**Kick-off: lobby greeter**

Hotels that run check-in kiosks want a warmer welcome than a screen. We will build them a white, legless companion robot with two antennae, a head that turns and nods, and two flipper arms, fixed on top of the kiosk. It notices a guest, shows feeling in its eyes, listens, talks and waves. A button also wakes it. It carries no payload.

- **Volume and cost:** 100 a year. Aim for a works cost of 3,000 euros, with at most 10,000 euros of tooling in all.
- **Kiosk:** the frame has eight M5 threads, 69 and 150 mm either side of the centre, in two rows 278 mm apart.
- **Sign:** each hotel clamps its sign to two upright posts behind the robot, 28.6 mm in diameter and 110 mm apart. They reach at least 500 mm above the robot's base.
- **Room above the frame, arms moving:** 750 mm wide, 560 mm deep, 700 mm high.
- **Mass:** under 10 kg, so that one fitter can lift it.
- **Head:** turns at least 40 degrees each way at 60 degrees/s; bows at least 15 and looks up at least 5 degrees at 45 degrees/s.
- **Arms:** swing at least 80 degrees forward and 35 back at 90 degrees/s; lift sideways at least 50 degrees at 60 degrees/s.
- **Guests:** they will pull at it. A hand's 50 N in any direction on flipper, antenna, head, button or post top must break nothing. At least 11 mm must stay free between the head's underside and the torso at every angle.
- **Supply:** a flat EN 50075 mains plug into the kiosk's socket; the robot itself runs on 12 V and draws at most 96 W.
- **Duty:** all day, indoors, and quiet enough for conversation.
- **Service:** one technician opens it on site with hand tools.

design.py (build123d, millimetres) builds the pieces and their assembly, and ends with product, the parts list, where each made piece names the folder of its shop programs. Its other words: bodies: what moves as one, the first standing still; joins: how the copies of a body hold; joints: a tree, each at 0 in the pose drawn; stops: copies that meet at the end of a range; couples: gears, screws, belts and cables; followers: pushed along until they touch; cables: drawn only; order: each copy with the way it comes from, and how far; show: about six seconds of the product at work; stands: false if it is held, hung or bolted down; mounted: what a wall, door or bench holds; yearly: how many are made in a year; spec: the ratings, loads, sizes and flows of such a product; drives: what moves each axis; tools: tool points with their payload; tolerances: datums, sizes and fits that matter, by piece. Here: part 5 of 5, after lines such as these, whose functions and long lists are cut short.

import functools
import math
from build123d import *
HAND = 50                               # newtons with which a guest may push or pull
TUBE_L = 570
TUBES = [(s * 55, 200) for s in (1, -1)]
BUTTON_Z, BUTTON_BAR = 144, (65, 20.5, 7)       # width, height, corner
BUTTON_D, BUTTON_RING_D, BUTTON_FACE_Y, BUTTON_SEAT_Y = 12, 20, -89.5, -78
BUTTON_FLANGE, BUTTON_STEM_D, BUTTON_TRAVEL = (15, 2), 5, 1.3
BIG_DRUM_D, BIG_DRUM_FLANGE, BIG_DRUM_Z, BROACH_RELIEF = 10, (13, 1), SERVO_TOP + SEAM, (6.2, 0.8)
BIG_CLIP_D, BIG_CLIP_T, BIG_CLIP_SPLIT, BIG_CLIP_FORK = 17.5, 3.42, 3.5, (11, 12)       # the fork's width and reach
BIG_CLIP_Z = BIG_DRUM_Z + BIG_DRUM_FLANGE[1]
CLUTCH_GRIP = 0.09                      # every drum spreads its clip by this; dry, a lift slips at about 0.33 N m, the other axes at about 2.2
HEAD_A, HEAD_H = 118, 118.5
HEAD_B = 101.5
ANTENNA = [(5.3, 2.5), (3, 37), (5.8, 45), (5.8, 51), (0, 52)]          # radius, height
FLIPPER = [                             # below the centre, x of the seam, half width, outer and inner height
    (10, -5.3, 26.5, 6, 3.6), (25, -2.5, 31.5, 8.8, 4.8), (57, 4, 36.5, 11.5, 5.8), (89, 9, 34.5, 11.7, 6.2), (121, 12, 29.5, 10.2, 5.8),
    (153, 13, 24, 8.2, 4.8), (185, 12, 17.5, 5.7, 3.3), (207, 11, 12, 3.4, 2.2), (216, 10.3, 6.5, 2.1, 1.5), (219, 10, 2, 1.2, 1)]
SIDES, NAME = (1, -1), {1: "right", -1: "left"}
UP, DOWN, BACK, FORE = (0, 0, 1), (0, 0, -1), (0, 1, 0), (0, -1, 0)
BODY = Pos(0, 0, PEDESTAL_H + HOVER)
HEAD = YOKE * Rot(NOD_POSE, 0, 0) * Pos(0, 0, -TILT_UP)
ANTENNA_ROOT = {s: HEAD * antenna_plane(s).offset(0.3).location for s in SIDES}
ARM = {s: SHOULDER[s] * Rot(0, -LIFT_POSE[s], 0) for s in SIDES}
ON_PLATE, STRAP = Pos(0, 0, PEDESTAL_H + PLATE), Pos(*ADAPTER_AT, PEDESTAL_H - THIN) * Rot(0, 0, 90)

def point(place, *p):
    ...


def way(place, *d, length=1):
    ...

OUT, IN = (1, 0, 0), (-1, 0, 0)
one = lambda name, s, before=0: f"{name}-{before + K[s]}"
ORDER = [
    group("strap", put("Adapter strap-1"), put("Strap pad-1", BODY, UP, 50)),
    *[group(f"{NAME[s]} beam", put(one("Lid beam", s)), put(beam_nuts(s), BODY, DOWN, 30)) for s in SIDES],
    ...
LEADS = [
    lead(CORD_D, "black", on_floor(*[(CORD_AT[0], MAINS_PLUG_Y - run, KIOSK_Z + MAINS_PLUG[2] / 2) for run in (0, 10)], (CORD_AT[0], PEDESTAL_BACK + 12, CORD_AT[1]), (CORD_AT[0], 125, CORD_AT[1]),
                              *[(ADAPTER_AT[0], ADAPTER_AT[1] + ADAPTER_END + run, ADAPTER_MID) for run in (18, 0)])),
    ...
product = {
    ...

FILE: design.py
    "tools": [{"on": one("Flipper shell", s), "at": point(ARM[s], FLIPPER[-1][1], 0, -FLIPPER[-1][0]), "payload_kg": 0} for s in SIDES],
    # Rails: 12 V 8 A from the adapter, by jack, AWG 16 and J1, through the 8 A fuse in its holder on the motion board. From it come 5 V 4 A for the logic and,
    # through the stop switch on the outer pins of J2 (AWG 16), two servo rails of 7.4 V 5 A, each of which feeds one lift and two larger servos (4 A when all stall).
    # Each servo holds its driver and absolute sensor, and has one three-core lead (ground, 7.4 V, bus) behind a resettable fuse of its own:
    # J3 left lift and J8 right lift (1.1 A, AWG 26); J4 left swing, J5 tilt, J6 pan and J7 right swing (1.5 A, AWG 24).
    # There are no brakes and no fan: the processor's heat goes through a pad into spine and deck. The controller releases torque when the computer falls silent.
    # J12 takes 5 V to the computer (3.4 A at most, AWG 18) and J9 the serial line. Behind a resettable 0.5 A fuse, J10 drives the chest light,
    # and J11 reads button and presence sensor and lights the bars. From outlets that it limits to 1 A the computer feeds and reads
    # the camera (USB), the eye driver (I2C; a flat cable to each eye), the service port and the audio board (microphones, speaker).
    "cables": [core for cores in LEADS for core in cores],
    "order": ORDER,
    # The grip of each large clutch sets its torque.
    "tolerances": {"Large clutch clip": {"features": [{"at": [0, BIG_DRUM_D / 2, BIG_CLIP_T / 2], "size": "JS6", "ra": 0.4}]},
                   **{name: {"features": [{"at": [0, (BIG_DRUM_D + CLUTCH_GRIP) / 2, BIG_CLIP_Z / 2], "size": "js6", "ra": 0.8}]} for name in ("Coupling clutch drum", "Pan clutch drum")}},
    "show": [
        {"move": {"press": BUTTON_TRAVEL}, "seconds": 0.2}, {"move": {"press": 0}, "light": True, "seconds": 0.2},
        {"move": {"pan": -35, "tilt": 8, "right swing": -42, "left swing": 19, "right lift": -33, "left lift": -34}, "seconds": 1.1},
        {"move": {"pan": 35, "tilt": 12, "right swing": 40, "right lift": 5, "left lift": -15}, "seconds": 1.4},
        {"move": {"right lift": 23}, "seconds": 0.4}, {"move": {"right lift": -10}, "seconds": 0.6},
        {"move": {"pan": 3, "tilt": -9, "left swing": 70, "right swing": 10, "right lift": 15, "left lift": 15}, "seconds": 1.2},
        {"move": {"pan": 0, "tilt": 0, "left swing": 0, "right swing": 0, "right lift": 0, "left lift": 0}, "seconds": 1}],
    # The mass is an estimate: 4.18 kg of robot and bracket, 2.9 kg of pedestal and tubes, 0.45 kg of adapter.
    # The loads are a guest's hand on flipper and antenna, each way, and on face, crown, button and the top of a tube.
    "spec": {"grams": 7530, "volts": 12, "watts": 96, "loads": [
        {"on": "Flipper shell-1", "newtons": HAND, "way": way(ARM[1], *OUT), "at": point(ARM[1], FLIPPER[-3][1], 0, -FLIPPER[-3][0])},
        {"on": "Flipper shell-2", "newtons": HAND, "way": way(ARM[-1], *FORE), "at": point(ARM[-1], FLIPPER[-3][1], 0, -FLIPPER[-3][0])},
        {"on": "Antenna-1", "newtons": HAND, "way": way(ANTENNA_ROOT[1], *OUT), "at": point(ANTENNA_ROOT[1], 0, 0, ANTENNA[2][1])},
        {"on": "Antenna-2", "newtons": HAND, "way": FORE, "at": point(ANTENNA_ROOT[-1], 0, 0, ANTENNA[2][1])},
        {"on": "Antenna-1", "newtons": HAND, "way": BACK, "at": point(ANTENNA_ROOT[1], 0, 0, ANTENNA[2][1])},
        {"on": "Rear tube-1", "newtons": HAND, "way": FORE, "at": point(ON_PLATE, *TUBES[0], TUBE_L)},
        {"on": "Face shell-1", "newtons": HAND, "way": BACK, "at": point(HEAD, 0, -HEAD_B, 10)},
        {"on": "Rear head shell-1", "newtons": HAND, "way": DOWN, "at": point(HEAD, 0, 10, HEAD_H)},
        {"on": "Button-1", "newtons": HAND, "way": BACK, "at": point(BODY, 0, BUTTON_FACE_Y, BUTTON_Z)}]},
}
